Subject: Bridge measuring machine for car body sides

Hello,

We are a young company that sells measuring cells to press shops. We have our own controller and software, and three launch customers waiting. We now need the machine itself: a large bridge-type coordinate measuring machine. We expect to sell about 30 a year. The first must reach users soon, and we will learn from them, so please keep changes cheap.

It must measure over 2,000 mm across, 3,300 mm along and 1,800 mm up, and carry 2,250 kg. Work 1.8 m wide and 1.7 m high must pass under the bridge. The first job is a three-door body side, 2.7 m long, 1.25 m high and 24 kg. It stands upright and is probed from both faces. Please include movable supports for it.

Probes weigh up to 0.5 kg and screw in by an M8 thread. They must point anywhere round the vertical and at least 100° away from straight down. Each linear axis should reach 350 mm/s. On an emergency stop from full speed each linear axis must stand within 150 mm, and a loss of shop air must not damage the machine.

The machine stands beside the presses, in dust, at 18 to 30 °C. After correction we want lengths right to 0.05 mm, shown by an ISO 10360-2 test.

The bay is 5.2 m by 3.2 m with 6 m of headroom. The floor and crane allow 7.5 t for the machine without heavy work. Our controller stands outside the bay and supplies 72 V DC for the linear axes and 24 V for the rest. Shop air is 0.6 MPa.

We aim to build each machine for €200,000 without the controller. How you make it, and who supplies it, is up to you.

Regards,
Head of Product

**Design reasoning**

**What must move, in a 5.2 m bay**

Accuracy comes first, so I want heavy, still work and a light moving part. A fixed bridge over a travelling table guides well, but a 4.3 m table with 3.3 m of travel sweeps 7.6 m. The bay has 5.2 m. So the table stands still and the bridge moves.

I could drive both legs, but that needs a second precise rail and a second drive. I use one rail on the right edge. It gives all side guidance, and the one drive pulls beside it. The slim left leg only carries weight, on one air pad over a flat track. The price is yaw: cheeks 784 mm apart must hold a bridge whose tracks are 2,310 mm apart.

**A table under 7.5 t**

A granite block 2.2 x 4.3 x 0.41 m weighs 3.88 m³ x 2,900 = 11.2 t, so it is out. I weld a closed box of S235 plate, stress-relieve it and then grind it. Seven cross ribs, two rows of long ribs and a closed bottom stop it twisting. The 34.5 mm top weighs 2.297 x 4.276 x 0.0345 x 7,850 = 2,660 kg. A quarter of the load set down mid-bay sinks it by 0.0071 x 5,520 N x 524² / 7.75x10⁸ = 0.014 mm if the ribs clamp its edges. If they only prop them, the factor is 0.0157 and the sag 0.031 mm. A 20 mm top would sink five times as far.

Three levelling mounts carry the table, so an uneven floor cannot twist it. Two more on the left stand 1 mm clear against tipping. Steel also lets the panel supports hold by switchable magnets, 2,000 N each. Two short columns take the sill, one the wheel arch, and three tall ones hold the side upright. There are also 66 M10 holes.

**A bridge that one rail can hold**

I estimate 432 kg for the bridge, 82 for carriage and tower and 27.5 for the ram: 541 kg in all. The beam is a hollow 6063 triangle, 350 mm on its theoretical side, ground on three tracks. The carriage straddles it. Solid granite of that outline weighs 0.0516 m² x 2.76 m x 2,900 = 413 kg, about 275 more than the extrusion, and the Y drive and the pads under the legs would pay for it. With I about 1.3x10⁸ mm⁴, the carriage at mid-span bends the aluminium beam by 1,075 x 2,310³ / (48 x 69,000 x 1.3x10⁸) = 0.03 mm. That repeats with position, so it can be mapped out.

The guides are air pads, 31 in all, because rolling guides would bring friction and wear into the measurement. Suppose the two 130 mm carrying pads bore the whole bridge and both 980 N hold-down springs: (5.3 + 1.96) / 2 = 3.6 kN each. Peak drive adds 508 N x 2.2 / 0.8 = 1.4 kN, and the ram standing 270 mm forward adds 0.36 kN. That makes 5.4 kN against the 5.6 kN they bear. In fact the slim leg carries nearly half of the 138 kg beam, which takes 0.3 kN off each.

With the carriage at the far end, peak drive yaws the bridge with an estimated 0.55 kN·m. That is 700 N at the flank pads, against 980 N of spring preload.

The rail is C45, 180 x 70 mm, ground and hard chromed because it runs dry. It overhangs the table top, which leaves room for the hold-down pads beneath. The drive leg is a 260 x 330 x 15 mm box, since it alone holds the bridge square.

Foot and saddle are sand-cast A356. Cut from solid, the foot would start as a 75 kg block. A casting needs only a pattern, 2° of draft in its pockets and stock on the milled faces.

**A long ram under a 6 m roof**

Fully down, the ram hangs 1,830 mm below its lower pads. A 10 N side push moves the end of a 100 x 7 mm silicon carbide tube, held by pads 400 mm apart, by 10 x 1,830² x (1,830 + 400) / (3 x 400,000 x 3.78x10⁶) = 0.016 mm. Aluminium would give 0.095 mm and use up the tolerance. This is the one place where I pay for ceramic.

The ram's weight needs a balance. A cylinder above it would add 1.8 m to a ram that already rises to 5.1 m. So the cylinder lies inside the ram, and its piston hangs from the tower top. At 0.35 MPa the ring between 32 mm bore and 8 mm rod lifts 754 mm² x 0.35 = 264 N, against 270 N of weight. If the air goes, the motor brake holds 1 N·m x 9 / 0.0191 m = 471 N.

**One drive, used three times**

Ball screws 3.3 m long would whip and cost more than belts, and the scales read the slides directly anyway. Each axis has the same unit: two 18:54 belt stages and a 24-tooth drum pulling a steel-cord belt. On Y and Z, 0.8 N·m x 9 x 0.9 / 0.0191 m gives 339 N, or 508 N at peak. X moves only 110 kg, and a 0.32 N·m motor gives it 135 N. At 430 mm/s the motor turns at 1,935 rpm.

Peak force slows 541 kg, plus some 20 kg for the drive's own turning parts, at 0.9 m/s². So the bridge stops in 0.43² / (2 x 0.9) = 103 mm, or about 105 mm with the switching delay. Behind that, two polyurethane buffers at each end take 68 J, and the bridge brings 52 J. A drive still pushing at peak would add 508 N x 0.04 m = 20 J, which is 4 J too much, so these buffers must grow before release. Belts at 550 N a strand bend the 17 mm drum shaft with 1,100 x 29 / 482 = 66 MPa.

If the mains fail, the drives cannot brake. Resistors across the motors would fade with speed, and from the drive's peak the bridge would run 0.43² / 0.9 = 205 mm. So each motor has a spring-applied brake. On Y it pulls 471 N, less than the peak force that the pads bear, and slows 561 kg at 0.84 m/s²: 0.43² / (2 x 0.84) = 110 mm, plus 22 mm while relay and springs take 0.05 s to act. X has less to stop and gets 0.32 N·m: 151 N halt 130 kg, turning parts included, in 80 + 22 = 102 mm. With the power off, the brakes also keep bridge and carriage from drifting on air if the table is off level.

The wrist has two bought 24 V hollow-shaft servos with brakes. Half a kilogram right out at the stylus tip needs 0.5 x 9.81 x 0.23 = 1.1 N·m, and they give 1.5.

**Heat, dust, air and leads**

At 30 °C a 3.3 m length of rail, with the scale stuck to it, is 0.38 mm longer than at 20 °C. Paired sensors on rail, beam, leg and ram guide, and one on the ram, feed the correction. Three fans blow air through the table to even it out. Bellows cover the X and Y guides from above. The beam's housing stays open below, where the ram's sleeve runs, and the ram is bare below that sleeve.

A 5 l tank behind a non-return valve keeps the pads flying for about 2.5 s after the supply fails. The stop takes half a second.

Leads run in a tray beside the table, through a chain to the bridge, up beside the drive leg, through a second chain behind the beam and in a loop to the hollow ram. The linear axes' motor and signal leads are separate cables. Three equal boards read the scales, switches and sensors close to where they sit.

Most covers are laser-cut sheet, folded or rolled, with vacuum-formed ABS on the dished ends, so a change costs a file or a simple mould. The long straight walls and strips are extrusions, whose dies cost more to change.

**Putting it together**

The table is ground and levelled first, then takes track, rail and tray. The foot goes on with its pads, and cheeks and hooks close round the rail. Legs and beam follow. The saddle comes down over the beam and the strap closes it. Then come ram guide, ram, tower, wrist and covers, and last the error map.

For service, the Y drive comes out whole through a tray hatch. The tray has 30 mm for the Y motor's brake, which takes 35, so this hatch stands off on a 10 mm frame. The tower's back comes off alone, and the balance seal unscrews from above.

**Check against the brief**

- Travel 2,000 x 3,300 x 1,800 mm: met by the slides. Low down at the right, the wrist can reach the rail housing and the leg, and a probe pointing down can reach the table. A level probe turned toward either leg can reach it at any height. At the far right, a level probe pointing forward swings the head's 90 mm tail into the drive leg's cover, 65 mm behind the ram's axis. The controller must bar those poses.
- 2,250 kg: a quarter of it sinks the top by 0.031 mm at most by the sum above, less than the 0.05 mm asked of lengths; the whole table on its mounts is to be tested.
- Passage: met, 2,050 mm wide. Height is 1,890 mm with ram up and probe level, 1,705 mm with the probe down. That leaves only 5 mm, so the probe should be level when tall work passes.
- Probe: met, 0.5 kg on M8, ±180° round and 120° from plumb.
- Speed: met by the drives, 430 mm/s.
- Stop within 150 mm: about 105 mm worked for the bridge, the slowest axis to stop; to be tested. If the mains fail, the brakes alone stop the bridge in about 132 mm and the carriage in 102, by the sums above. That too is to be tested from full speed, since it hangs on the brakes' grip and on how fast they close.
- Air failure: 2.5 s is an estimate, to be tested.
- 0.05 mm to ISO 10360-2, in dust and at 18 to 30 °C: to be tested. Yaw, the long ram and its bare faces are the main risks.
- Bay: met, 4.61 x 2.81 m and 5.27 m high.
- Mass: about 6.4 t estimated, to be weighed.
- Supplies: met, 72 V, 24 V and 0.6 MPa.
- Panel supports: met, six columns.
- Both faces of the panel: met, since the level probe clears its top by about 275 mm. The ram's axis stops about 60 mm short of the panel's rear end, so the probe must slant to touch there.
- €200,000: not costed. The welded table, shared drive, belts, castings and sheet covers serve it.

The beam and the drive leg need large extrusion dies of their own, which makes them the hardest pieces to change later.

design.py (build123d, millimetres) builds the pieces and their assembly, and ends with product, the parts list, where each made piece names the folder of its shop programs. Its other words: bodies: what moves as one, the first standing still; joins: how the copies of a body hold; joints: a tree, each at 0 in the pose drawn; stops: copies that meet at the end of a range; couples: gears, screws, belts and cables; cables: drawn only; order: each copy with the way it comes from, and how far; show: about six seconds of the product at work; slings: cloth or cord fast to two bodies; carries: the load of its use; yearly: how many are made in a year; spec: the ratings, loads, sizes and flows of such a product; drives: what moves each axis; tools: tool points with their payload. Part 1 of 6:

FILE: design.py
"""Moving-bridge coordinate measuring machine for car body parts, 2000 x 3300 x 1800 of travel."""

import math
from collections import defaultdict
from dataclasses import dataclass, replace
from functools import cache

from build123d import *


LEFT, RIGHT, FRONT, BACK, DOWN, UP = (-1, 0, 0), (1, 0, 0), (0, -1, 0), (0, 1, 0), (0, 0, -1), (0, 0, 1)
CUT = Mode.SUBTRACT
SIDES = (-1, 1)
LEAD_IN, BEARING_PRESS = 0.5, 0.01  # at every seat; a bearing's seat is that much under its ring (M7)

# ---- Axes. Each link has its own origin; these say where the links stand.
X_TRAVEL, Y_TRAVEL, Z_TRAVEL = 2000, 3300, 1800
BRIDGE_Y, CARRIAGE_X, RAM_END_Z = 460, -390, 1745
X_MIDDLE = -15
TRAVEL = dict(X=X_TRAVEL, Y=Y_TRAVEL, Z=Z_TRAVEL)
SWITCH_TRIP, OVERRUN = 2, dict(X=5, Y=40, Z=5)  # from the end of measuring travel to the limit switch, and to the buffer
BUFFER_STROKE = dict(X=30, Y=40, Z=10)  # the slides are free so far into their buffers
REACH = {axis: TRAVEL[axis] / 2 + OVERRUN[axis] for axis in TRAVEL}
X_RANGE = [X_MIDDLE + s * REACH["X"] - CARRIAGE_X for s in SIDES]
Y_RANGE = [s * REACH["Y"] - BRIDGE_Y for s in SIDES]
Z_RANGE = [s * REACH["Z"] for s in SIDES]
ROLL_RANGE, PITCH_RANGE = (-180, 180), (-30, 210)  # pitch: 120 each way from plumb

# ---- Table: a closed steel box, welded, stress-relieved and then ground. Origin on the floor, under its middle.
TABLE_W, TABLE_L, TABLE_TOP = 2200, 4300, 470
TOP_T, PLATE_T, WEB_H = 34.5, 12, 375
SEAM_DEPTH, SEAM_ANGLE = 20, 60  # the weld's groove under the top
TOP_UNDER = TABLE_TOP - TOP_T
TABLE_UNDER = TOP_UNDER - WEB_H
INSIDE_X, INSIDE_Y = TABLE_W / 2 - PLATE_T, TABLE_L / 2 - PLATE_T
TOP_X = (-1132, 1165)
BAYS, LONG_RIB_X, VENT_D = 8, 250, 170
RIB_PITCH = (2 * INSIDE_Y + PLATE_T) / BAYS
BAY_L = RIB_PITCH - PLATE_T
SOLE_W, SOLE_T = 400, 25  # flats under the ribs
PLUG_WELD, PLUG_WELD_PITCH = (80, 10), 170  # slots in the bottom, under the long ribs
FAN_X, FAN_Z, FAN_D, FAN_SIZE, FAN_T, FAN_HOLES = (-500, 0, 500), 280, 93, 92, 25, 82.5
FAN_FLANGE, GUARD_WIRE = 2, 1.6
LIFT_X, LIFT_D, LIFT_WALL = 780, 70, 5
GRID_PITCH, GRID_COLUMNS, GRID_ROWS = 350, 3, 11  # M10 clamping holes in each half
SUPPORTS = [(850, -1150), (850, 1150), (-850, 80)]
ANTI_TIP = [(-850, -1700), (-850, 1700)]  # set 1 clear of the floor
LEDGE_X, LEDGE_Z, SLOT_X = -1230, 350, (-1188, TOP_X[0])
SHELF_Z, TRACK_W, TRACK_TOP = (353.5, 368.5), 115, 388
SLOT_SHELF_Z, SLOT_SHELF_W = 450, 10

# ---- Y guideway
RAIL_X, RAIL_W, RAIL_H, RAIL_L = 1150, 180, 70, 4560
RAIL_TOP = TABLE_TOP + RAIL_H
HOUSING_X, HOUSING_TOP, SKIN_T = (935, 1365), 645, 4
BELLOWS_SHELF_Z, BELLOWS_SHELF_W, LIP_W = 612, 30, 12
TRAY_X, TRAY_Z, TRAY_T, TRAY_HANG_Z = (TABLE_W / 2, 1343), (188, LEDGE_Z), 4, 415
TRAY_FLOOR = TRAY_Z[0] + TRAY_T
TRAY_LIP_X = 1305
HATCH, HATCH_RIM, HATCH_T, HATCH_Y = (280, 120), (16, 12), 2, (-1800, 1905)
HATCH_FRAME_T = 10  # holds the rear hatch clear of the Y motor's brake
RAIL_PLATE_T = 6
CAP_WALL, CAP_DRAFT, CAP_EDGE = 3, 3, 15
Y_CAP = [(925, 656, 24), (925, 452, 24), (1150, 345, 700), (1369, 343, 26), (1386, 500, 900), (1372, 656, 26)]
Y_CAP_DEPTH = RAIL_L / 2 + RAIL_PLATE_T + CAP_WALL - TABLE_L / 2 - 1
Y_BELT_X, Y_BELT_END, SEAT_T = 1224, 1830, 12
Y_CHAIN = dict(width=70, height=30, radius=60)
Y_CHAIN_X = 1145

# ---- Air pads: diameter and height, then the screw and the wall that it stands in
CARRYING_PAD, LARGE_PAD, MIDDLE_PAD, SMALL_PAD = (130, 30), (110, 30), (70, 24), (45, 20)  # they bear 5600, 4000, 1500 and 620 N on a film of 0.005
AIR_GAP, PAD_ROOM, AIR_GROOVE, JEWEL = 0.01, 2, 0.1, (0.3, 3, 2)  # the jewel's bore, outside and length
PORT_Z, PORT_FLAT, PORT_DEPTH, AIR_WAY = 5, 0.5, 5.5, (3, 26)  # the way's last, narrow length
HEAVY, LIGHT = "Heavy spring stack", "Light spring stack"  # 3.6 and 3.15 high when free; they press with 980 and 330 N (DIN 2092)
SPRING_D, SPRING_BORE, SPRING_H = 15, {HEAVY: 8.2, LIGHT: 5.2}, {HEAVY: 2.7, LIGHT: 2.4}
SEAT_D, SEAT_H, SEAT_BORE, POCKET_H, BALL_R = 16, 5.5, 4, 12.5, 5  # the ball's centre lies in the mouth of its 90 degree seat
FIXED_SEAT_H = SEAT_H + SPRING_H[HEAVY]
PAD_RING, SCREW_HEX = (9.12, 3.53), (12, 7)  # O-ring: bore, cord; hexagon: across flats, height
PAD_WALL, GUIDE_WALL = 20, 14
NUTS = {5: (8, 4.7), 12: (18, 6), 16: (24, 8), 24: (36, 12)}  # ISO 4032 and ISO 8675: across flats, height
WASHER_T = 1.6  # ISO 7089, M6 and M8

# ---- Drive foot and drive leg. Origin on top of the rail, under the beam's middle.
FOOT_W = RAIL_W + 2 * (MIDDLE_PAD[1] + PAD_ROOM)
FOOT_L, FOOT_PAD_Y, FOOT_CROWN_Y, FOOT_RIB_Y, FOOT_RIB_T = 930, 400, (-255, 330), (-225, 190, 300), 32
DECK_Z = CARRYING_PAD[1] + PAD_ROOM
FOOT_SIDE_Z, FOOT_TOP, FOOT_TOE, FOOT_BAY_W, CAST_DRAFT, CAST_STOCK = 75, 160, 40, 176, 2, 3
CHEEK_Y, CHEEK_L, TWIN_PITCH, FLANK_Z, HOLD_DOWN_X = 392, 120, 72, -34, 55
HOOK_Z = -RAIL_H - MIDDLE_PAD[1] - PAD_ROOM
FRAME_W, FRAME_Z, FRAME_T = 300, (18, 158), 3
FRAME_STEP = (55, 100)  # back and up: the frame's top stays clear of the guideway's caps
LEG_W, LEG_Y, LEG_WALL, FLANGE_T = 260, (-180, 150), 15, 20
BEAM_SEAT_X, BEAM_SEAT_H, BEAM_SEAT_LEDGE, BEAM_SEAT_WINDOW = (-78, 130), 90, 180, (100, 170)
GUSSET_X, GUSSET_L, GUSSET_H, GUSSET_T = 105, 170, 1100, 10
COVER_W, COVER_T, COVER_Z, COVER_TOP = 324, 2, 120, 2078
COVER_FRONT = [(-490, COVER_Z), (-490, 165), (-205, 295), (-205, COVER_TOP)]
COVER_BACK = [(160, COVER_TOP), (400, 295), (490, 165), (490, COVER_Z)]
COVER_WINDOW = (236, 35)
COVER_SCREW_Y, COVER_SCREW_Z = 60, (420, 1135, 1850)
ARM_W, ARM_HEAD_W, ARM_T, ARM_TUBE, BRACKET_T = 80, 220, 6, (20, 3), 3

# ---- Slim leg. Origin on its track.
SLIM_X, SLIM_W, SLIM_D, SLIM_WALL, SLIM_END_Z = -1160, 90, 250, 8, 475
SHOE_W, SHOE_NOTCH = 30, 70
SLIM_HEAD_X = (-90, 65)

# ---- Beam and its housing. Origin in the middle of the beam's underside.
BEAM_Z, BEAM_X = 2745, (-1331, 1431)
BEAM_SIDE, BEAM_CORNER, BEAM_WALL, BEAM_WEB = 350, 40, 12, 8
BEAM_HALF = (BEAM_SIDE - BEAM_CORNER) / 2
BEAM_EDGE_Z = BEAM_CORNER * math.sin(math.radians(60))
BEAM_H = (BEAM_SIDE - BEAM_CORNER) * math.sin(math.radians(60))
BEAM_FACE = BEAM_SIDE - 2 * BEAM_CORNER
BEAM_BOSS_Y, BEAM_BOSS_Z = 112, 228  # the voids end here
UNDER_Z, HOUSING_BACK, EAVE_Z = -123, 200, 405
SLOPE_FOOT, SLOPE_L, RIDGE_LIP, PLEAT = (-460, 75), 563, 20, 31
CROWN, CROWN_R, CHIN, RAM_SLOT_Y = (-476, -25), 280, (-442, UNDER_Z), -335
BULKHEAD_T, BEAM_CAP_DEPTH, BEAM_CAP_RIM, BEAM_CAP_SWELL = 8, 80, 13, 8
X_DRUM_X, X_IDLER_X = 1234, -1276
X_CHAIN = dict(width=50, height=26, radius=50)
X_CHAIN_Y, DUCT_Z = 155, 249

# ---- Carriage. Origin on the beam's underside, behind the ram.
RAM_Y = -270
SADDLE_L, SADDLE_HALF, SADDLE_RIB_X, SADDLE_RIB_T = 406, 184, 101, 34
SADDLE_UNDER, SADDLE_ROOF, SADDLE_SEAT, SEAT_RUN_OUT = -MIDDLE_PAD[1] - PAD_ROOM, 284, 120, 40
SADDLE_DRAFT, SADDLE_SHOULDER, SADDLE_TOP_L = 1.1, 200, 250  # above its shoulder it draws in, to clear drum and idler
X_PAD_X, X_PAD_UP, STRAP_PAD_Y, STRAP_W = 160, (50, 135, 215), 80, 80
HOOD_X, HOOD_BULGE, HOOD_T, CHEEK_T = (-210, 337), 40, 2, 3
HOOD_STAYS = [(150, -50), (280, -50)]  # up the slope and out of it

# ---- Ram guide and tower. Origin on the ram's axis, on top of the guide.
TOWER_Z, GUIDE_L, Z_PAD_Z, Z_PAD_X = 3135, 490, (-60, -460), 25
RAM_W, RAM_L, RAM_WALL = 100, 2400, 7
GUIDE_BORE = RAM_W / 2 + SMALL_PAD[1] + PAD_ROOM
GUIDE_HALF = GUIDE_BORE + GUIDE_WALL
GUIDE_SCREW, GUIDE_EAR = 74, 116
TOWER_PLATE_T, POST_L, POST_W, POST_D, POST_X, POST_Y, POST_WEB = 15, 1980, 30, 80, 130, 62, 20
TOWER_DECK = TOWER_PLATE_T + POST_L
TOWER_R, TOWER_BACK, TOWER_SEAM, TOWER_CORNER, SHELL_T = 171.5, 203.5, 162, 20, 1.5
TOWER_H, LID_H, LID_EDGE = 2133, 40, 18
LID_SEAM, VENT, VENT_Z = 0.5, (64, 11), (250, 2048)
SHELL_SINK = 15  # the shell ends so far under the slope
Z_BELT_Y, Z_IDLER_Z = POST_Y + POST_WEB, 77
CYLINDER_BORE, CYLINDER_WALL, CYLINDER_L, CYLINDER_SEAT = 32, 2, 1980, 20
BALANCE_ROD_D, PISTON_H, PISTON_Z, ROD_SEAL = 8, 30, -25, (14, 4)
HOLDER_THREAD, HOLDER_FLANGE, HOLDER_D, HOLDER_L, HOLDER_RING = (36, 12), (42, 6), 33, 30, (29, 2)
HANGER_R, HANGER_STEM, HANGER_TOP, HANGER_SEAT = 12, (12, 18), 14, (13, 20)
PLUG_L, FITTING_T, RAM_CABLE, RAM_VENT = 40, 15, (-30, -30), (30, -30)
NOSE_SPIGOT, NOSE_LEAD_IN = (70, 3), 1.5

# ---- Wrist. Origin on the ram's axis, at its lower end.
WRIST_L, WRIST_SQUARE_L, WRIST_D, PITCH_Z = 90, 45, 88, -237
SERVO_D, SERVO_L, SERVO_FLANGE, SERVO_OUT, SERVO_HOLES, OUTPUT_HOLES, SERVO_BORE = 50, 56, (66, 5), (34, 12), 58, 24, 8
SERVO_ROOM, PILOT_DEPTH, PILOT_D = 4, 3, SERVO_OUT[0] + 0.02
WRIST_PLATE_T, WRIST_ARM_W, TURNTABLE_D = 14, 56, 74
HEAD_X, HEAD_D, HEAD_WAIST, HEAD_TIP_D, HEAD_FLAT = (-90, 95), 88, 35, 32, -32
PROBE_L, STYLUS_L, TIP_D = 85, 50, 6
ROLL_Z = -FITTING_T - WRIST_L
TURNTABLE_Z = ROLL_Z - SERVO_OUT[1] + PILOT_DEPTH
WRIST_ARM_Y = HEAD_FLAT - SERVO_OUT[1] + PILOT_DEPTH

# ---- Belt drive, the same on all three axes but for its motor. Origin on its seat, under the drum, in the plane of the long belt
BELT_PITCH, PITCH_LINE, BELT_T, LONG_BELT_W, STAGE_BELT_W = 5, 0.57, 1.7, 25, 15  # HTD 5M
DRUM_TEETH, PINION_TEETH, WHEEL_TEETH, CENTRES = 24, 18, 54, 79.8  # the centres are those of a belt of 350
AXLE_Z, BASE_T, DRIVE_PLATE_T, DRIVE_X, DRIVE_TOP = 60, 12, 14, (-45, 195), 108
THIN, THICK = (12, 4, 2.5, 1.8), (17, 5, 3, 2.3)  # shafts: diameter, key, its depth in shaft and in hub (DIN 6885)
PULLEY_L, FRONT_PLATE_Y = 28, 20
GAP_Y = (FRONT_PLATE_Y + DRIVE_PLATE_T, FRONT_PLATE_Y + DRIVE_PLATE_T + 2 * PULLEY_L)
BACK_PLATE_Y = GAP_Y[1] + DRIVE_PLATE_T
BEARING_6003, BEARING_6201, BEARING_6000 = (17, 35, 10, 22.8), (12, 32, 10, 18.4), (10, 26, 8, 15.1)  # bore, outside, width, inner ring
BUSH_D, BUSH_L, BUSH_NECK, BUSH_THROW, BUSH_PINS = 42, 12, 38, 1, 31
MOTOR_FLANGE, MOTOR_PILOT, MOTOR_HOLES, MOTOR_SLOT, NUT_POCKET = 60, 50, 70, 3, (7, 8.2, 8)
MOTOR_L, BRAKE_L, MOTOR_NM = dict(X=80, Y=105, Z=105), 35, dict(X=0.32, Y=0.8, Z=0.8)  # each is sized to what its slide's air pads bear
BRAKE_NM = dict(X=0.32, Y=1, Z=1)  # each pulls less than its motor at peak
MOUNT_PITCH, MOUNT_X, MOUNT_SLOT = 70, 79, 8
KEY_L, DRUM_END_Y = 20, -25
KEY_Y = dict(drum=-8, first=GAP_Y[0] + 12, second=GAP_Y[1] - 12)
FORK_L, FORK_W, FORK_GAP, FORK_EAR, IDLER_W = 92, 50, 32, 18, 30
TENSION_BLOCK, JACK_Y, JACK_L = (24, 40), 13, 30
CLAMP_L, CLAMP_W, CLAMP_T = 60, 50, 8
STOP_T, STOP_W, STOP_H, STOP_Z, STOP_SCREW, STOP_SINK = 20, 60, 58, 38, 20, 10
BUFFER, LONG_BUFFER = (20, 20), (40, 60)  # across, long. Two long ones take 68 J of the bridge's 52, one 17 J of the carriage's 11
SCALE_W, SCALE_T, READER, READER_TOP = 12, 0.2, (36, 14, 19), 20
SWITCH, SWITCH_SINK, UNIT_HOLES = (36, 18, 16), 3.5, 20
MANIFOLD, OUTLET_PITCH = (150, 24, 16), 20
BOARD, BOARD_HOLES, BOARD_LIFT = (100, 70, 1.6), (90, 60), 8
BOARD_PLUGS = {"in": (-20, 27), "on": (20, 27), "head": (-26, -27), "encoder": (0, -27), "aux": (26, -27), "low": (-43, -11), "high": (-43, 9), "first pair": (43, -11), "second pair": (43, 9)}
PLUG_H = 10


def air_ring(size):
    """The radius of the groove that spreads a pad's air."""
    return size[0] / 2 - max(7.5, 0.1 * size[0])


def spoke_depth(size):
    """Of the four grooves from a pad's jewel to its ring. Deeper ones would hold enough air to make the pad hammer."""
    return 1.5 * AIR_GROOVE if size[0] >= LARGE_PAD[0] else AIR_GROOVE


def saddle_end(z):
    return SADDLE_L / 2 - (z - SADDLE_UNDER) * math.tan(math.radians(SADDLE_DRAFT))


def tip_radius(teeth):
    return teeth * BELT_PITCH / math.pi / 2 - PITCH_LINE


STRAND = tip_radius(DRUM_TEETH) + BELT_T  # from the drum's axis to the back of the long belt
DRUM_RATIO = 360 / (DRUM_TEETH * BELT_PITCH)  # degrees a millimetre
SADDLE_TOP = BEAM_H + AXLE_Z - STRAND
Z_BELT_X = -(POST_X - POST_W / 2) + AXLE_Z
SHIMS = {"Thick shim": DECK_Z - READER_TOP, "Thin shim": -SADDLE_UNDER - READER_TOP, "Peel shim": GUIDE_BORE - RAM_W / 2 - READER_TOP}

# ---- Fixture columns: place, which column, height of the head, which pin
COLUMN_D, COLUMN_WALL, COLUMN_BASE, COLUMN_CAP_T, COLUMN_NECK, COLUMN_SPIGOT = 140, 5, (160, 14), 12, (70, 50), 12
COLUMN_TUBES = {"Short column": 115, "Middle column": 275, "Tall column": 465}
ROD_D, COLUMN_RODS = 30, {"Short rod": 260, "Long rod": 560}
LOCATOR_HEAD, PIN_D, REST_H = (56, 80), 12, 30
MAGNET, BASE_TOP, KNOB, KNOB_Z, KNOB_TURN = (100, 50), 60, (25, 14), 28, 150
LOCATOR_PINS = {"Short locator pin": 120, "Middle locator pin": 175, "Long locator pin": 415}
SILL_Z, ARCH_Z, PANEL_X = 835, 1215, (-60, 20)
REST_COLUMNS = [(-50, 85), (-45, -760)]
ARCH_COLUMN, REST_PIN_L = (-82, 1210), 120  # its pin lies under the wheel arch, so that the work's centre stands between the rests
LOCATOR_COLUMNS = [
    (105, 310, "Tall column", 1465, "Short locator pin"),
    (160, -980, "Tall column", 1455, "Middle locator pin"),
    (400, 1150, "Tall column", 1455, "Long locator pin"),
]

# ---- The work: the side of a three-door car, as (x, z) from the front and (y, z) from the left
CAR_SECTION = [(-78, 800), (-98, 950, 200), (PANEL_X[0], 1090, 200), (PANEL_X[0], 1570, 250), (10, 1760, 600), (130, 2030, 120), (215, 2115)]
CAR_OUTLINE = [(-1020, SILL_Z, 50), (780, SILL_Z, 50), (900, 1010, 200), (1050, 1140, 300), (1170, ARCH_Z, 100), (1260, ARCH_Z, 200), (1455, 1190, 40), (1386, 1413, 300), (1338, 1600, 200), (1350, 1735, 150), (1030, 2015, 300), (650, 2070, 1500), (155, 2088, 3000), (-330, 2065, 400), (-715, 1813, 900), (-998, 1690, 600), (-1255, 1620, 30), (-1160, 1520, 80), (-1168, 1290, 600), (-1124, 1015, 200)]
CAR_DOOR = [(-873, 960, 110), (280, 960, 110), (265, 1300, 600), (262, 1560, 600), (300, 1730, 220), (190, 2012, 70), (-230, 2000, 350), (-655, 1756, 600), (-885, 1640, 110)]
CAR_WINDOW = [(450, 1590, 30), (895, 1635, 400), (1135, 1735, 60), (1050, 1875, 150), (841, 1958, 400), (470, 1965, 50), (530, 1740, 160)]
CAR_LAYERS = [(0, 10, 22, 60), (10, 22, 8, 46), (22, 50, 0, 34), (50, 80, 0, 0)]  # from and to under the skin, step at the rim, step at the door

# ---- Where the links and units stand
FOOT_AT = Pos(RAIL_X, BRIDGE_Y, RAIL_TOP)
SLIM_AT = Pos(SLIM_X, BRIDGE_Y, TRACK_TOP)
BEAM_AT = Pos(0, BRIDGE_Y, BEAM_Z)
CARRIAGE_AT = BEAM_AT * Pos(CARRIAGE_X, 0, 0)
TOWER_AT = Pos(CARRIAGE_X, BRIDGE_Y + RAM_Y, TOWER_Z)
RAM_AT = Pos(CARRIAGE_X, BRIDGE_Y + RAM_Y, RAM_END_Z)


# ================================================================ Features
def frame(origin, z, x=None):
    return Location(Plane(origin=origin, z_dir=z, x_dir=x))


def toward(place, way):
    """The direction `way` of a place, seen from outside it."""
    return (place * Pos(*way)).position - place.position


def spread(count, pitch):
    return [(k - (count - 1) / 2) * pitch for k in range(count)]


def both(half):
    return (-half, half)


def square(pitch, z=0):
    return [(a * pitch / 2, b * pitch / 2, z) for a in SIDES for b in SIDES]


def contour(corners):
    """A face from its corners; a third number rounds that corner."""
    with BuildSketch() as sketch:
        Polygon(*[c[:2] for c in corners], align=None)
        for u, v, radius in (c for c in corners if len(c) > 2):
            fillet(sketch.vertices().sort_by_distance((u, v, 0))[0], radius)
    face = sketch.sketch.face()
    return face if face.normal_at().Z > 0 else -face


def beside(line, distance, closed=False):
    """The corners of a line that runs `distance` to the left of `line`, and which way it turns at each."""
    points, out = [Vector(*c[:2]) for c in line], []
    for k, p in enumerate(points):
        before = (p - points[k - 1] if k or closed else points[1] - p).normalized()
        after = (points[(k + 1) % len(points)] - p).normalized() if closed or k < len(points) - 1 else before
        shift = Vector(-before.Y - after.Y, before.X + after.X) * (distance / (1 + before.dot(after)))
        out.append((p.X + shift.X, p.Y + shift.Y, math.copysign(1, before.cross(after).Z)))
    return out


def inset(corners, distance):
    """A counter-clockwise outline, drawn in all round."""
    return [(u, v, c[2] - turn * distance) if len(c) > 2 else (u, v) for c, (u, v, turn) in zip(corners, beside(corners, distance, True))]


def folded(line, thickness, radius=None):
    """The section of a sheet that lies to the left of `line`; `radius` is that inside the bends."""
    near, far = [], []
    for k, (c, (u, v, turn)) in enumerate(zip(line, beside(line, thickness))):
        inside = c[2] if len(c) > 2 else radius or thickness
        ends = k in (0, len(line) - 1)
        near.append(c[:2] if ends else (*c[:2], inside + thickness * (turn > 0)))
        far.append((u, v) if ends else (u, v, inside + thickness * (turn < 0)))
    return near + far[::-1]


def across(axis, span):
    """The sketch plane at one end of a span along x (y, z), y (x, z) or z (x, y)."""
    return {"x": Plane.YZ.offset(span[0]), "y": Plane.XZ.offset(-span[1]), "z": Plane.XY.offset(span[0])}[axis]


def prism(axis, span, section, mode=Mode.ADD, taper=0):
    face = contour(section) if isinstance(section, list) else section
    plane = across(axis, span)
    return extrude(plane * face, amount=span[1] - span[0], dir=plane.z_dir, taper=taper, mode=mode)


def rectangle(u, v, radius=0):
    return [(a, b, radius) if radius else (a, b) for a, b in ((u[0], v[0]), (u[1], v[0]), (u[1], v[1]), (u[0], v[1]))]


def block(x, y, z, mode=Mode.ADD):
    with Locations((min(x), min(y), min(z))):
        Box(abs(x[1] - x[0]), abs(y[1] - y[0]), abs(z[1] - z[0]), align=Align.MIN, mode=mode)


def round_at(places, d, span, mode=Mode.ADD):
    """Cylinders along the z of each place."""
    with Locations(*[(p if isinstance(p, Location) else Pos(*p)) * Pos(0, 0, span[0]) for p in places]):
        Cylinder(d / 2, span[1] - span[0], align=(Align.CENTER, Align.CENTER, Align.MIN), mode=mode)


def disc(d, span, mode=Mode.ADD):
    round_at([(0, 0, 0)], d, span, mode)


def spun(profile, mode=Mode.ADD, place=Location()):
    """A body of revolution about the z of its place, from corners (radius, height)."""
    revolve(place * (Plane.XZ * contour(profile)), Axis(place.position, toward(place, UP)), mode=mode)


def drill(places, d, depth):
    """Blind holes down the z of each place, with the drill's point."""
    point = d / 2 / math.tan(math.radians(59))
    round_at(places, d, (-depth, 0), CUT)
    with Locations(*[p * Pos(0, 0, -depth - point) for p in places]):
        Cone(0, d / 2, point, align=(Align.CENTER, Align.CENTER, Align.MIN), mode=CUT)


def tap(places, d, depth, pitch=None):
    """Blind tapped holes down the z of each place."""
    pitch = pitch or PITCH[d]
    drill(places, round(d - pitch + 0.001, 1), depth + 2.5 * pitch)
    round_at(places, d, (-depth, 0), CUT)


def lead_in(places, d):
    """A chamfer at the mouth of a bore that runs down the z of each place."""
    with Locations(*places):
        Cone(d / 2 - LEAD_IN, d / 2 + LEAD_IN, 2 * LEAD_IN, align=(Align.CENTER, Align.CENTER, Align.MAX), mode=CUT)


def dowel_holes(places, dowel):
    """Blind reamed holes down the z of each place, for half of a dowel."""
    drill(places, dowel[0], dowel[1] / 2 + 3)


def slots(spots, run, width):
    with BuildSketch() as sketch:
        with Locations(*spots):
            SlotCenterToCenter(run, width)
    return sketch.sketch


def hexagon(across_flats, span, mode=Mode.ADD):
    with BuildSketch() as sketch:
        RegularPolygon(across_flats / 2, 6, major_radius=False)
    prism("z", span, sketch.sketch, mode)


# ================================================================ Screwed joints: those on the moving links go in with threadlocker
PITCH = {3: 0.5, 4: 0.7, 5: 0.8, 6: 1, 8: 1.25, 10: 1.5, 12: 1.75}
CLEARANCE = {3: 3.4, 4: 4.5, 5: 5.5, 6: 6.6, 8: 9, 10: 11, 12: 13.5}
KEY_SIZE = {3: 2.5, 4: 3, 5: 4, 6: 5, 8: 6, 10: 8, 12: 10}
CAP_HEAD = {3: 5.5, 4: 7, 5: 8.5, 6: 10, 8: 13, 10: 16, 12: 18}
CAP, BUTTON, SUNK = "Cap screw", "Button screw", "Countersunk screw"
STANDARD = {CAP: "ISO4762", BUTTON: "ISO7380", SUNK: "ISO10642"}
DOWEL, SMALL_DOWEL, WRIST_DOWEL = (8, 30), (6, 20), (3, 10)
DOWELS = {"Dowel": DOWEL, "Small dowel": SMALL_DOWEL, "Wrist dowel": WRIST_DOWEL}
FLIP = Rot(180, 0, 0)


@dataclass(frozen=True)
class Row:
    """Screws of one size. A place is under a head, with the shank down its z; the thread takes hold after `grip`."""

    kind: str
    d: int
    length: float
    grip: float
    places: tuple

    @property
    def name(self):
        return f"{self.kind} M{self.d}x{self.length}"

    def at(self, *frames):
        return replace(self, places=tuple(f * p for f in frames for p in self.places))

    def seen_from(self, origin):
        return self.at(origin.inverse())

    def only(self, wanted):
        return replace(self, places=tuple(p for p in self.places if wanted(p.position)))

    def sunk(self, depth):
        return [p * Pos(0, 0, -depth) for p in self.places]

    def clear(self):
        round_at(self.places, CLEARANCE[self.d], (-self.grip - 0.2, 0.2), CUT)
        if self.kind == SUNK:
            rim = 1.12 * self.d
            with Locations(*self.places):
                Cone(0, rim, rim, align=(Align.CENTER, Align.CENTER, Align.MAX), mode=CUT)

    def counterbore(self, depth):
        round_at(self.places, CAP_HEAD[self.d] + (1 if self.d < 8 else 2), (0, depth), CUT)

    def tap(self, through=None):
        if through:
            round_at(self.sunk(self.grip), self.d, (-through, 0), CUT)
        else:
            tap(self.sunk(self.grip), self.d, math.ceil(self.length - self.grip + 1.5 * PITCH[self.d]))


def row(kind, d, length, grip, way, points):
    return Row(kind, d, length, grip, tuple(frame(p, -Vector(way)) for p in points))


def on_beam(x, up, side):
    """A place on the front (-1) or rear (1) face of the beam, `up` from its lower edge."""
    sin, cos = math.sin(math.radians(60)), math.cos(math.radians(60))
    return frame((x, side * (BEAM_HALF - up * cos), BEAM_EDGE_Z + up * sin), (0, side * sin, cos), RIGHT)


def on_slope(up, out=0):
    """y and z of a point `up` the housing's 45 degree slope and `out` of it."""
    return (SLOPE_FOOT[0] + (up - out) / math.sqrt(2), SLOPE_FOOT[1] + (up + out) / math.sqrt(2))


RIDGE = on_slope(SLOPE_L + RIDGE_LIP)
EAVE = (HOUSING_BACK - COVER_T, EAVE_Z)
ROOF_WAY = (Vector(*EAVE) - Vector(*RIDGE)).normalized()


def on_roof(down, out=0):
    return (RIDGE[0] + ROOF_WAY.X * down - ROOF_WAY.Y * out, RIDGE[1] + ROOF_WAY.Y * down + ROOF_WAY.X * out)


@dataclass(frozen=True)
class Pad:
    """An air pad. Its place lies on the guide, z out of it, x toward the air port."""

    size: tuple
    place: Location
    spring: str = None

    @property
    def thread(self):
        return 12 if self.size == SMALL_PAD else 16

    @property
    def wall(self):
        start = self.size[1] + PAD_ROOM
        return (start, start + (GUIDE_WALL if self.size == SMALL_PAD else PAD_WALL))

    @property
    def seat_top(self):
        return self.size[1] - POCKET_H + (SEAT_H + SPRING_H[self.spring] if self.spring else FIXED_SEAT_H)


def pads_from(origin, pads):
    return [replace(pad, place=origin.inverse() * pad.place) for pad in pads]


def pad_holes(pads):
    for pad in pads:
        round_at([pad.place], pad.thread, (pad.wall[0] - 0.1, pad.wall[1] + 0.1), CUT)


def inward(y):
    return (0, -math.copysign(1, y), 0)


# Air pads. Each is loaded, and none overloaded, with all drives at peak force
CARRYING_PADS = [Pad(CARRYING_PAD, frame((0, y, 0), UP, inward(y))) for y in both(FOOT_PAD_Y)]
INNER_PADS = [Pad(MIDDLE_PAD, frame((-RAIL_W / 2, s * (CHEEK_Y + y), FLANK_Z), LEFT, (0, -s, int(y > 0)))) for s in SIDES for y in both(TWIN_PITCH / 2)]
OUTER_PADS = [Pad(MIDDLE_PAD, frame((RAIL_W / 2, y, FLANK_Z), RIGHT, inward(y)), HEAVY) for y in both(CHEEK_Y)]
CHEEK_PADS = [INNER_PADS[:2], INNER_PADS[2:], OUTER_PADS[:1], OUTER_PADS[1:]]
HOLD_DOWN_PADS = [Pad(MIDDLE_PAD, frame((HOLD_DOWN_X, y, -RAIL_H), DOWN, inward(y)), HEAVY) for y in both(CHEEK_Y)]
SLIM_PAD = Pad(LARGE_PAD, frame((0, 0, 0), UP, BACK))
SADDLE_PADS = [
    *[Pad(MIDDLE_PAD, on_beam(x, X_PAD_UP[side > 0], side) * Rot(0, 0, 180 * (x > 0))) for side in SIDES for x in both(X_PAD_X)],
    *[Pad(MIDDLE_PAD, on_beam(0, X_PAD_UP[2], side), HEAVY if side > 0 else None) for side in SIDES],
]
STRAP_PADS = [Pad(MIDDLE_PAD, frame((0, y, 0), DOWN, inward(-y)), HEAVY if y > 0 else LIGHT) for y in both(STRAP_PAD_Y)]
RAM_PADS = [
    Pad(SMALL_PAD, frame((x, y, z), way, DOWN if z == Z_PAD_Z[0] else UP), LIGHT if way in (FRONT, RIGHT) else None)
    for z in Z_PAD_Z
    for x, y, way in [*[(x, s * RAM_W / 2, (0, s, 0)) for s in SIDES for x in both(Z_PAD_X)], *[(s * RAM_W / 2, 0, (s, 0, 0)) for s in SIDES]]
]

# Belt drive, idler and the small units, each about its own origin
MOTOR_AT = frame((2 * CENTRES, FRONT_PLATE_Y, AXLE_Z), BACK, RIGHT)
MOTOR_SCREWS = row(CAP, 5, 20, 8 + DRIVE_PLATE_T - NUT_POCKET[2], UP, square(MOTOR_HOLES / math.sqrt(2), -8)).at(MOTOR_AT)
BUSH_AT = [frame((CENTRES, y, AXLE_Z + BUSH_THROW), way, DOWN) for y, way in zip(GAP_Y, (FRONT, BACK))]
BUSH_LOCKS = [place * frame((-BUSH_D / 2, 0, BUSH_L / 2), LEFT) for place in BUSH_AT]
PILLARS = [(DRIVE_X[0] + 7, DRIVE_TOP - 8), (DRIVE_X[1] - 10, DRIVE_TOP - 8)]
PILLAR_SCREWS = [row(CAP, 5, 25, DRIVE_PLATE_T, way, [(x, y, z) for x, z in PILLARS]) for y, way in ((FRONT_PLATE_Y, BACK), (BACK_PLATE_Y, FRONT))]
PLATE_SCREWS = [row(SUNK, 5, 20, BASE_T, UP, [(x, y, 0) for x in (-20, 120)]) for y in (GAP_Y[0] - DRIVE_PLATE_T / 2, GAP_Y[1] + DRIVE_PLATE_T / 2)]
FORK_SCREWS = row(CAP, 6, 25, BASE_T + WASHER_T, DOWN, [(x, 0, BASE_T + WASHER_T) for x in both(MOUNT_PITCH / 2)])
TENSION_AT = Pos(FORK_L / 2 + JACK_L - TENSION_BLOCK[0] / 2, 0, 0)
TENSION_SCREW = row(SUNK, 8, 20, BASE_T, DOWN, [(0, 0, BASE_T)])
JACK_AT = [frame((TENSION_BLOCK[0] / 2, y, BASE_T / 2), RIGHT) for y in both(JACK_Y)]
PIN_LOCK_AT = Pos(0, (FORK_GAP + FORK_W) / 4, AXLE_Z + BEARING_6000[0] / 2 + 5)
MOUNT_SCREWS = FORK_SCREWS.at(Pos(MOUNT_X, 0, 0))
CLAMP_SCREWS = row(CAP, 5, 16, CLAMP_T, DOWN, [(x, y, CLAMP_T) for x in both(20) for y in both(19)])
STOP_SCREWS = row(CAP, 6, 60, STOP_H - STOP_SINK, DOWN, [(0, y, STOP_H - STOP_SINK) for y in both(STOP_SCREW)])
BOARD_POSTS = [Pos(x, y, 0) for x in both(BOARD_HOLES[0] / 2) for y in both(BOARD_HOLES[1] / 2)]
BOARD_SCREWS = row(CAP, 3, 6, BOARD[2], DOWN, [(p.position.X, p.position.Y, BOARD_LIFT + BOARD[2]) for p in BOARD_POSTS])


def reader_screws(length, grip):
    return row(CAP, 3, length, grip, DOWN, [(x, 0, READER_TOP + grip) for x in both(UNIT_HOLES / 2)])


def switch_screws(length, shim=0):
    grip = shim + SWITCH[2] - SWITCH_SINK
    return row(CAP, 3, length, grip, DOWN, [(x, 0, grip) for x in both(UNIT_HOLES / 2)])


def manifold_screws(length, grip):
    return row(CAP, 4, length, grip, UP, [(x, 0, -grip) for x in both(60)])


CHAIN_HOLES = (15, 14)


def chain_screws(end, length=8):
    return row(CAP, 4, length, 4, DOWN, [(CHAIN_HOLES[0], y, 4) for y in both(CHAIN_HOLES[1])]).at(end)


# On the table
FAN_AT = [frame((x, -TABLE_L / 2, FAN_Z), BACK, RIGHT) for x in FAN_X]
FAN_SCREWS = row(BUTTON, 4, 10, FAN_FLANGE + GUARD_WIRE, UP, square(FAN_HOLES, -FAN_FLANGE - GUARD_WIRE))
RAIL_SCREWS = row(CAP, 12, 60, TOP_T, UP, [(RAIL_X - 15, y, TOP_UNDER) for y in spread(12, 380)])
RAIL_DOWELS = [Pos(RAIL_X - 60, y, TABLE_TOP) for y in both(1900)]
ALONG_HOUSING = [s * y for s in SIDES for y in (200, 800, 1400, 2000)]
INNER_WALL_SCREWS = row(CAP, 6, 16, SKIN_T, DOWN, [(HOUSING_X[0] + 40, y, TABLE_TOP + SKIN_T) for y in ALONG_HOUSING])
OUTER_WALL_SCREWS = row(CAP, 4, 8, SKIN_T, DOWN, [(TRAY_LIP_X + 15, y, LEDGE_Z + SKIN_T) for y in ALONG_HOUSING])
TRAY_SCREWS = row(CAP, 6, 16, TRAY_T, LEFT, [(TRAY_X[0] + TRAY_T, y, TRAY_HANG_Z - 20) for y in ALONG_HOUSING])
TRACK_SCREWS = row(SUNK, 8, 25, SHELF_Z[1] - SHELF_Z[0], UP, [(SLIM_X, y, SHELF_Z[0]) for y in spread(8, 580)])
LEDGE_SCREWS = row(SUNK, 5, 16, SKIN_T, RIGHT, [(LEDGE_X, y, sum(SHELF_Z) / 2) for y in spread(6, 820)])
RAIL_END_AT = [frame((RAIL_X, s * RAIL_L / 2, TABLE_TOP), (0, s, 0), (-s, 0, 0)) for s in SIDES]
RAIL_END_SCREWS = row(SUNK, 8, 20, RAIL_PLATE_T, DOWN, [(x, RAIL_H / 2, RAIL_PLATE_T) for x in both(55)])
Y_CAP_SCREWS = row(BUTTON, 5, 8, CAP_WALL, DOWN, [(x, 50, RAIL_PLATE_T + CAP_WALL) for x in both(165)])
Y_DRIVE_AT = frame((Y_BELT_X, Y_BELT_END, TRAY_FLOOR + SEAT_T), UP, BACK)
Y_IDLER_AT = frame((Y_BELT_X, -Y_BELT_END, TRAY_FLOOR + SEAT_T), UP, BACK)
HATCH_AT = [frame((TRAY_X[1], y, sum(TRAY_Z) / 2), RIGHT, BACK) for y in HATCH_Y]
HATCH_SCREWS = row(BUTTON, 4, 10, HATCH_T, DOWN, [(x, y, HATCH_T) for x in both((HATCH[0] + HATCH_RIM[0]) / 2) for y in both(40)])
REAR_HATCH_SCREWS = replace(HATCH_SCREWS.at(Pos(0, 0, HATCH_FRAME_T)), length=20, grip=HATCH_T + HATCH_FRAME_T)
FOOT_END, SIDE_LANE = FOOT_L / 2 + FRAME_T, 78  # the lanes beside the carrying pads take the switches and the sensors
Y_STOP_AT = [[frame((RAIL_X + x, s * (REACH["Y"] + FOOT_END + LONG_BUFFER[1] + STOP_T / 2), RAIL_TOP), UP, BACK) for x in both(STOP_W / 2 + 2)] for s in SIDES]
Y_SWITCH_AT = [frame((RAIL_X + SIDE_LANE, s * (Y_TRAVEL / 2 + FOOT_L / 2 + SWITCH_TRIP), RAIL_TOP), UP, (0, s, 0)) for s in SIDES]
Y_SWITCH_SCREWS = switch_screws(30, SHIMS["Thick shim"]).at(*Y_SWITCH_AT)
Y_CHAIN_AT = frame((Y_CHAIN_X, 70, TRAY_FLOOR), UP, BACK)
BASE_BOARD_AT = Pos(1245, TABLE_L / 2 - 75, TRAY_FLOOR)
PANEL_Y = TABLE_L / 2
SOCKET_AT = [frame((x, PANEL_Y, 305), BACK, RIGHT) for x in (1145, 1205, 1265)]
SOCKETS = {"Socket": (35, 28.6, 27), "Trunk socket": (38.1, 31.8, 29.4), "Wrist socket": (32.5, 22.2, 24.6)}  # MIL-DTL-5015, shells 18, 20 and 16S: flange, barrel, holes
SOCKET_SCREWS = [row(CAP, 3, 6, 3, DOWN, square(size[2], 3)).at(place) for size, place in zip(SOCKETS.values(), SOCKET_AT)]
SENSOR_SOCKET_AT = frame((1300, PANEL_Y, 260), BACK, RIGHT)
EARTH_AT = [frame((1190, PANEL_Y - TRAY_T, 272), FRONT, LEFT), frame((1070, TABLE_L / 2, 405), BACK, RIGHT)]
EARTH_SCREW = row(CAP, 4, 6, 2, DOWN, [(0, 0, 2)])
GLAND_AT = [frame((x, PANEL_Y, 240), BACK, RIGHT) for x in (1135, 1185)]
AIR_UNIT_AT = frame((940, TABLE_L / 2, 260), BACK, LEFT)
AIR_UNIT_SCREWS = row(CAP, 6, 12, 3, DOWN, [(x, 55, 3) for x in both(40)]).at(AIR_UNIT_AT)
TANK_AT, TANK, TANK_AXIS, TANK_PORTS = frame((250, TABLE_L / 2, 260), BACK, RIGHT), (160, 300), 90, ((25, 45), (-25, 15))  # ports: place, length
TANK_SCREWS = row(CAP, 6, 12, 3, DOWN, [(x, y, 3) for x in both(80) for y in both(TANK[0] / 2 + 12)])
FAN_LEAD_AT, FAN_LEAD_HOLE = frame((TRAY_X[0], TABLE_L / 2 - 60, 370), RIGHT), 20

# On the front of the tray
TRAY_END_SCREW = row(CAP, 6, 12, WASHER_T, BACK, [(1303, -TABLE_L / 2 - WASHER_T, 325)])  # an earthing point, with a bright washer

# On the foot and the legs
CHEEK_AT = [Pos(s * FOOT_W / 2, y, 0) * Rot(0, 0, 180 * (s < 0)) for s in SIDES for y in both(CHEEK_Y)]
CHEEK_SCREWS = row(CAP, 10, 35, PAD_WALL, LEFT, [(PAD_WALL, y, 52) for y in (-40, 0, 40)])
HOOK_SCREWS = row(CAP, 8, 35, PAD_WALL, UP, [(PAD_WALL / 2, y, HOOK_Z - PAD_WALL) for y in both(40)])
FRAME_AT = [Rot(0, 0, turn) * Pos(0, -FOOT_L / 2, 0) for turn in (0, 180)]
FRAME_SCREWS = row(CAP, 5, 16, FRAME_T, BACK, [(x, -FRAME_T, 52) for x in both(70)])
LEG_SCREWS = row(CAP, 12, 40, FLANGE_T, DOWN, [(x, y, FOOT_TOP + FLANGE_T) for x in both(50) for y in FOOT_RIB_Y])
LEG_DOWELS = [Pos(0, y, FOOT_TOP) for y in FOOT_RIB_Y[::2]]
BEAM_UNDER = BEAM_Z - RAIL_TOP
LEG_TOP, BEAM_SEAT_MIDDLE, BEAM_SEAT_SINK = BEAM_UNDER - BEAM_SEAT_H, sum(BEAM_SEAT_X) / 2, 13
BEAM_SEAT_SCREW_X = [BEAM_SEAT_MIDDLE + x for x in spread(3, 82)]
LEG_BEAM_SCREWS = row(CAP, 12, 100, BEAM_SEAT_H - BEAM_SEAT_SINK, UP, [(x, y, LEG_TOP + BEAM_SEAT_SINK) for x in BEAM_SEAT_SCREW_X for y in both(135)])
LEG_HEAD_SCREWS = row(CAP, 10, 35, FLANGE_T, DOWN, [(x, y, LEG_TOP + FLANGE_T) for x in BEAM_SEAT_SCREW_X for y in both(BEAM_SEAT_LEDGE - 12)])
LEG_BEAM_DOWELS = [Pos(BEAM_SEAT_MIDDLE + s * 41, s * 135, BEAM_UNDER) for s in SIDES]
LEG_HEAD_DOWELS = [Pos(BEAM_SEAT_MIDDLE - s * 41, s * 120, LEG_TOP) for s in SIDES]
ARM_SCREWS = row(CAP, 8, 20, ARM_T, LEFT, [(FOOT_W / 2 + ARM_T, y, 52) for y in (-100, -60, 60, 100)])
Y_CLAMP_AT = FOOT_AT.inverse() * frame((Y_BELT_X, BRIDGE_Y, TRAY_FLOOR + SEAT_T + AXLE_Z - STRAND), UP, BACK)
Y_CHAIN_TOP = TRAY_FLOOR + 2 * Y_CHAIN["radius"] + Y_CHAIN["height"] - RAIL_TOP
TOW_SCREWS = row(CAP, 5, 8, BRACKET_T, RIGHT, [(FOOT_W / 2 - BRACKET_T, y, Y_CHAIN_TOP + 28) for y in both(20)])
Y_READER_AT = frame((RAIL_W / 2 - 15, -290, 0), UP, BACK)
Y_READER_SCREWS = reader_screws(40, PAD_WALL + SHIMS["Thick shim"]).at(Y_READER_AT)
Y_MANIFOLD_AT = frame((0, 0, DECK_Z), DOWN, BACK)
Y_MANIFOLD_SCREWS = manifold_screws(25, PAD_WALL).at(Y_MANIFOLD_AT)
COVER_POSTS = [frame((s * LEG_W / 2, s * COVER_SCREW_Y * a, z), (s, 0, 0)) for s in SIDES for a in SIDES for z in COVER_SCREW_Z]
COVER_POST_L = (COVER_W - LEG_W) / 2 - COVER_T
COVER_SCREWS = row(BUTTON, 5, 10, COVER_T, DOWN, [(0, 0, COVER_POST_L + COVER_T)]).at(*COVER_POSTS)
SLIM_END, SLIM_TOP = SLIM_END_Z - TRACK_TOP, BEAM_Z - TRACK_TOP
SHOE_SCREWS = row(CAP, 10, 70, SLIM_END - DECK_Z, UP, [(0, y, DECK_Z) for y in both(100)])
SLIM_BEAM_SCREWS = row(CAP, 10, 40, FLANGE_T, UP, [(x, y, SLIM_TOP - FLANGE_T) for x in (-63, 54) for y in both(135)])
SLIM_HOSE_Y, SLIM_HOSE_Z, SLIM_HOSE_HOLE = 82, SLIM_TOP - 60, 12
SLIM_HOSE_AT = frame((0, SLIM_D / 2, SLIM_HOSE_Z), BACK)

# On the beam
BULKHEAD_X = [(BEAM_X[0] - BULKHEAD_T, BEAM_X[0]), (BEAM_X[1], BEAM_X[1] + BULKHEAD_T)]
STRIP_BOSSES = [(CHIN[0] + 27, UNDER_Z + 11), on_slope(6, -PLEAT - 10), (RAM_SLOT_Y - 12, UNDER_Z + 11)]
RIDGE_BOSSES = [on_slope(SLOPE_L + 8, -PLEAT + 6), on_roof(58, -11)]
DUCT_BOSSES = [(y, DUCT_Z - 10) for y in (129, 182)]


def end_screws(d, length, spots):
    return [row(SUNK, d, length, BULKHEAD_T, (-s, 0, 0), [(x[s > 0], y, z) for y, z in spots]) for s, x in zip(SIDES, BULKHEAD_X)]


BEAM_END_SCREWS = end_screws(8, 25, [(-132, 22), (132, 22), (0, 246)])
STRIP_SCREWS, RIDGE_SCREWS, DUCT_SCREWS = (end_screws(5, 20, spots) for spots in (STRIP_BOSSES, RIDGE_BOSSES, DUCT_BOSSES))
BEAM_CAP_SPOTS = [(-400, -30), (-50, -50), (-40, 400)]
BEAM_CAP_SCREWS = [row(BUTTON, 5, 8, CAP_WALL, (-s, 0, 0), [(x[s > 0] + s * (BEAM_CAP_SWELL + CAP_WALL), y, z) for y, z in BEAM_CAP_SPOTS]) for s, x in zip(SIDES, BULKHEAD_X)]
BEAM_MIDDLE = sum(BEAM_X) / 2
ALONG_BEAM = [BEAM_MIDDLE + s * x for s in SIDES for x in (60, 650, 1240)]
ROOF_SCREW, BACK_SCREW_Z = 36, DUCT_Z + 26
ROOF_SCREWS = row(BUTTON, 5, 10, COVER_T, (0, ROOF_WAY.Y, -ROOF_WAY.X), [(x, *on_roof(ROOF_SCREW, COVER_T)) for x in ALONG_BEAM])
BACK_SCREWS = row(BUTTON, 5, 10, COVER_T, FRONT, [(x, HOUSING_BACK, BACK_SCREW_Z) for x in ALONG_BEAM])
X_DRIVE_AT, X_IDLER_AT = Pos(X_DRUM_X, 0, BEAM_H), Pos(X_IDLER_X, 0, BEAM_H)
X_STOP_UP, X_SWITCH_UP = BEAM_FACE / 2, 100
X_STRIKER = saddle_end((on_beam(0, X_STOP_UP - LONG_BUFFER[0] / 2 + 3, -1) * Pos(0, 0, STOP_Z)).position.Z)
X_STOP_AT = [[on_beam(X_MIDDLE + s * (REACH["X"] + X_STRIKER + LONG_BUFFER[1] + STOP_T / 2), X_STOP_UP, -1)] for s in SIDES]
X_SWITCH_AT = [on_beam(X_MIDDLE + s * (X_TRAVEL / 2 + X_STRIKER + SWITCH_TRIP), X_SWITCH_UP, -1) * Rot(0, 0, 180 * (s < 0)) for s in SIDES]
X_SWITCH_SCREWS = switch_screws(25, SHIMS["Thin shim"]).at(*X_SWITCH_AT)
X_CHAIN_AT = Pos(X_MIDDLE + 140, X_CHAIN_Y, DUCT_Z)
X_CHAIN_SCREWS = chain_screws(X_CHAIN_AT, 10)
BRIDGE_BOARD_AT = on_beam(1350, BEAM_FACE / 2, -1)

# On the carriage
STRAP_SCREWS = row(CAP, 8, 35, PAD_WALL, UP, [(x, y, SADDLE_UNDER - PAD_WALL) for x in both(STRAP_W / 2 - 14) for y in both(SADDLE_HALF - 10)])
GUIDE_SCREWS = row(CAP, 8, 30, GUIDE_WALL, BACK, [(x, RAM_Y + GUIDE_BORE, z) for x in both(SADDLE_RIB_X) for z in (10, 145, 280)])
GUIDE_DOWELS = [frame((x, -SADDLE_HALF, z), FRONT) for x, z in zip(both(SADDLE_RIB_X), (80, 215))]
X_CLAMP_AT = Pos(0, 0, SADDLE_TOP)
X_TOW_X, X_CHAIN_TOP = 85, DUCT_Z + 2 * X_CHAIN["radius"] + X_CHAIN["height"]
X_TOW_SCREWS = row(CAP, 5, 12, BRACKET_T, DOWN, [(X_TOW_X + x, 32, SADDLE_TOP + BRACKET_T) for x in both(18)])
X_READER_AT = frame((0, 0, 0), DOWN, RIGHT)
X_READER_SCREWS = reader_screws(35, PAD_WALL + SHIMS["Thin shim"]).at(X_READER_AT)
X_MANIFOLD_AT = on_beam(0, 85, 1) * Pos(0, 0, -SADDLE_UNDER) * Rot(180, 0, 0)
X_MANIFOLD_SCREWS = manifold_screws(25, PAD_WALL).at(X_MANIFOLD_AT)
STAY_AT = [frame((s * GUIDE_HALF, *on_slope(*spot)), (s, 0, 0)) for s in SIDES for spot in HOOD_STAYS]
STAY_L = [abs(x) - CHEEK_T - GUIDE_HALF for x in HOOD_X]
STAY_SCREWS = [row(BUTTON, 6, 12, CHEEK_T, (-s, 0, 0), [(x, *on_slope(*spot)) for spot in HOOD_STAYS]) for s, x in zip(SIDES, HOOD_X)]

# On the tower, the ram and the wrist
CARRIAGE_IN_TOWER = TOWER_AT.inverse() * CARRIAGE_AT
TOWER_SCREWS = row(CAP, 8, 30, TOWER_PLATE_T, DOWN, square(2 * GUIDE_SCREW, TOWER_PLATE_T))
POST_SPOTS = [(x, POST_Y + y) for x in both(POST_X) for y in both(POST_WEB)]
POST_SCREWS = [row(CAP, 8, 30, TOWER_PLATE_T, way, [(x, y, z) for x, y in POST_SPOTS]) for z, way in ((0, UP), (TOWER_DECK + TOWER_PLATE_T, DOWN))]
TOWER_DOWELS = [Pos(x, 0, 0) for x in both(GUIDE_BORE + GUIDE_WALL / 2)]
POST_DOWELS = [[frame((x, POST_Y + POST_D / 2 - 8, z), way) for x in both(POST_X)] for z, way in ((TOWER_PLATE_T, DOWN), (TOWER_DECK, UP))]
Z_DRIVE_AT = Pos(Z_BELT_X, Z_BELT_Y, TOWER_DECK + TOWER_PLATE_T)
Z_IDLER_AT = frame((Z_BELT_X - AXLE_Z, Z_BELT_Y, Z_IDLER_Z), RIGHT, UP)
RAM_TOP = RAM_END_Z + RAM_L - TOWER_Z
POST_FACE, RAM_EAR = POST_X - POST_W / 2, (RAM_TOP, RAM_TOP + FITTING_T)
Z_STOP_AT = [[frame((POST_FACE, POST_Y, z + s * (REACH["Z"] + BUFFER[1] + STOP_T / 2)), LEFT, DOWN)] for s, z in zip(SIDES, RAM_EAR)]

Z_SWITCH_AT = [frame((POST_FACE, POST_Y - POST_WEB, z + s * (Z_TRAVEL / 2 + SWITCH_TRIP)), LEFT, (0, 0, -s)) for s, z in zip(SIDES, RAM_EAR)]
Z_SWITCH_SCREWS = switch_screws(20).at(*Z_SWITCH_AT)
Z_READER_AT = frame((-RAM_W / 2, -36, sum(Z_PAD_Z) / 2 - 130), LEFT, UP)
Z_READER_SCREWS = reader_screws(25, GUIDE_WALL + SHIMS["Peel shim"]).at(Z_READER_AT)
Z_MANIFOLD_AT = frame((0, -GUIDE_BORE, sum(Z_PAD_Z) / 2), BACK, UP)
Z_MANIFOLD_SCREWS = manifold_screws(20, GUIDE_WALL).at(Z_MANIFOLD_AT)
Z_FEED_Z = [sum(Z_PAD_Z) / 2 + s * 117 for s in SIDES]
TOWER_BOARD_AT = Pos(-60, 147, TOWER_PLATE_T)
TOWER_DUCT, TOWER_DUCT_D = (40, 145), 50
REGULATOR_AT = Pos(112, 147, TOWER_PLATE_T)
REGULATOR_SCREWS = row(CAP, 5, 25, TOWER_PLATE_T, UP, [(0, y, -TOWER_PLATE_T) for y in both(12)]).at(REGULATOR_AT)
SHELL_POST_L = TOWER_R - SHELL_T - POST_X - POST_W / 2
SHELL_POSTS = [frame((s * (POST_X + POST_W / 2), POST_Y + POST_WEB, z), (s, 0, 0)) for s in SIDES for z in (200, 1800)]
SHELL_SCREWS = row(BUTTON, 5, 10, SHELL_T, DOWN, [(0, 0, SHELL_POST_L + SHELL_T)]).at(*SHELL_POSTS)
BACK_POST_L = TOWER_BACK - SHELL_T - POST_Y - POST_D / 2
BACK_POSTS = [frame((x, POST_Y + POST_D / 2, z), BACK) for x in both(POST_X) for z in (400, 1700)]
TOWER_BACK_SCREWS = row(BUTTON, 5, 10, SHELL_T, DOWN, [(0, 0, BACK_POST_L + SHELL_T)]).at(*BACK_POSTS)
CLIP_AT, CLIP_EYE = frame((POST_W / 2 - POST_X, POST_Y - POST_WEB, 1100), RIGHT, FRONT), (11, 0, 4.4)
CLIP_SCREW = row(CAP, 5, 10, 1.6, DOWN, [(0, 0, 1.6)])
LID_POST_L = TOWER_H - CAP_WALL - TOWER_DECK - TOWER_PLATE_T
LID_POSTS = [Pos(x, y, TOWER_DECK + TOWER_PLATE_T) for x, y in ((-125, 140), (-100, -15), (40, 42))]
LID_SCREWS = row(BUTTON, 5, 10, CAP_WALL, DOWN, [(0, 0, LID_POST_L + CAP_WALL)]).at(*LID_POSTS)
HANGER_Z = TOWER_DECK + TOWER_PLATE_T - HANGER_SEAT[1] / 2 + HANGER_R * math.sqrt(2)
CAP_TOP = RAM_L + FITTING_T
Z_LUG_X, Z_LUG_Z, LUG_FOOT = (Z_BELT_X + STRAND, Z_BELT_X + STRAND + 20), (CAP_TOP - 6, CAP_TOP + 48), 14
Z_CLAMP_AT = frame((Z_LUG_X[0], Z_BELT_Y, sum(Z_LUG_Z) / 2), LEFT, UP)
LUG_SCREWS = row(CAP, 6, 25, LUG_FOOT, DOWN, [(sum(Z_LUG_X) / 2, y, CAP_TOP + LUG_FOOT) for y in (26, 38)])
NOSE_DOWEL = frame((42, 0, -FITTING_T), DOWN)
WRIST_SCREWS = row(CAP, 6, 60, WRIST_SQUARE_L, UP, square(72, -FITTING_T - WRIST_SQUARE_L))
ROLL_AT, PITCH_AT = frame((0, 0, ROLL_Z), DOWN, RIGHT), frame((0, HEAD_FLAT, PITCH_Z), FRONT, RIGHT)
SERVO_SCREWS = row(CAP, 3, 12, SERVO_FLANGE[1], DOWN, square(SERVO_HOLES / math.sqrt(2), SERVO_FLANGE[1]))
OUTPUT_GRIP, OUTPUT_THREAD = WRIST_PLATE_T - PILOT_DEPTH, 11
OUTPUT_SCREWS = row(CAP, 3, 20, OUTPUT_GRIP, DOWN, square(OUTPUT_HOLES / math.sqrt(2), SERVO_OUT[1] + OUTPUT_GRIP))
OUTPUT_DOWEL = Pos(OUTPUT_HOLES / 2, 0, SERVO_OUT[1])
ARM_DOWELS = [frame((x, WRIST_ARM_Y, TURNTABLE_Z - WRIST_PLATE_T / 2), FRONT) for x in both(9)]
WRIST_ARM_SCREWS = row(CAP, 4, 25, WRIST_PLATE_T, BACK, [(x, WRIST_ARM_Y - WRIST_PLATE_T, TURNTABLE_Z - WRIST_PLATE_T / 2) for x in both(18)])
WRIST_LEAD_Z = TURNTABLE_Z - WRIST_PLATE_T - 12
HEAD_AT = frame((0, 0, PITCH_Z), RIGHT, DOWN)


# ================================================================ Table
def top_plate(side):
    """Half of the table's top; the halves are butt-welded from below and ground as one."""
    edge, bevel = TOP_X[side > 0], side * SEAM_DEPTH / math.tan(math.radians(SEAM_ANGLE))
    with BuildPart() as part:
        prism("y", both(INSIDE_Y), [(0, TABLE_TOP), (0, TOP_UNDER + SEAM_DEPTH), (bevel, TOP_UNDER), (edge, TOP_UNDER), (edge, TABLE_TOP)])
        tap([Pos(side * (k + 0.5) * GRID_PITCH, y, TABLE_TOP) for k in range(GRID_COLUMNS) for y in spread(GRID_ROWS, GRID_PITCH)], 10, 20)
        if side > 0:
            RAIL_SCREWS.clear()
            INNER_WALL_SCREWS.tap()
            dowel_holes(RAIL_DOWELS, DOWEL)
    return part.part


def make_left_top_plate():
    return top_plate(-1)
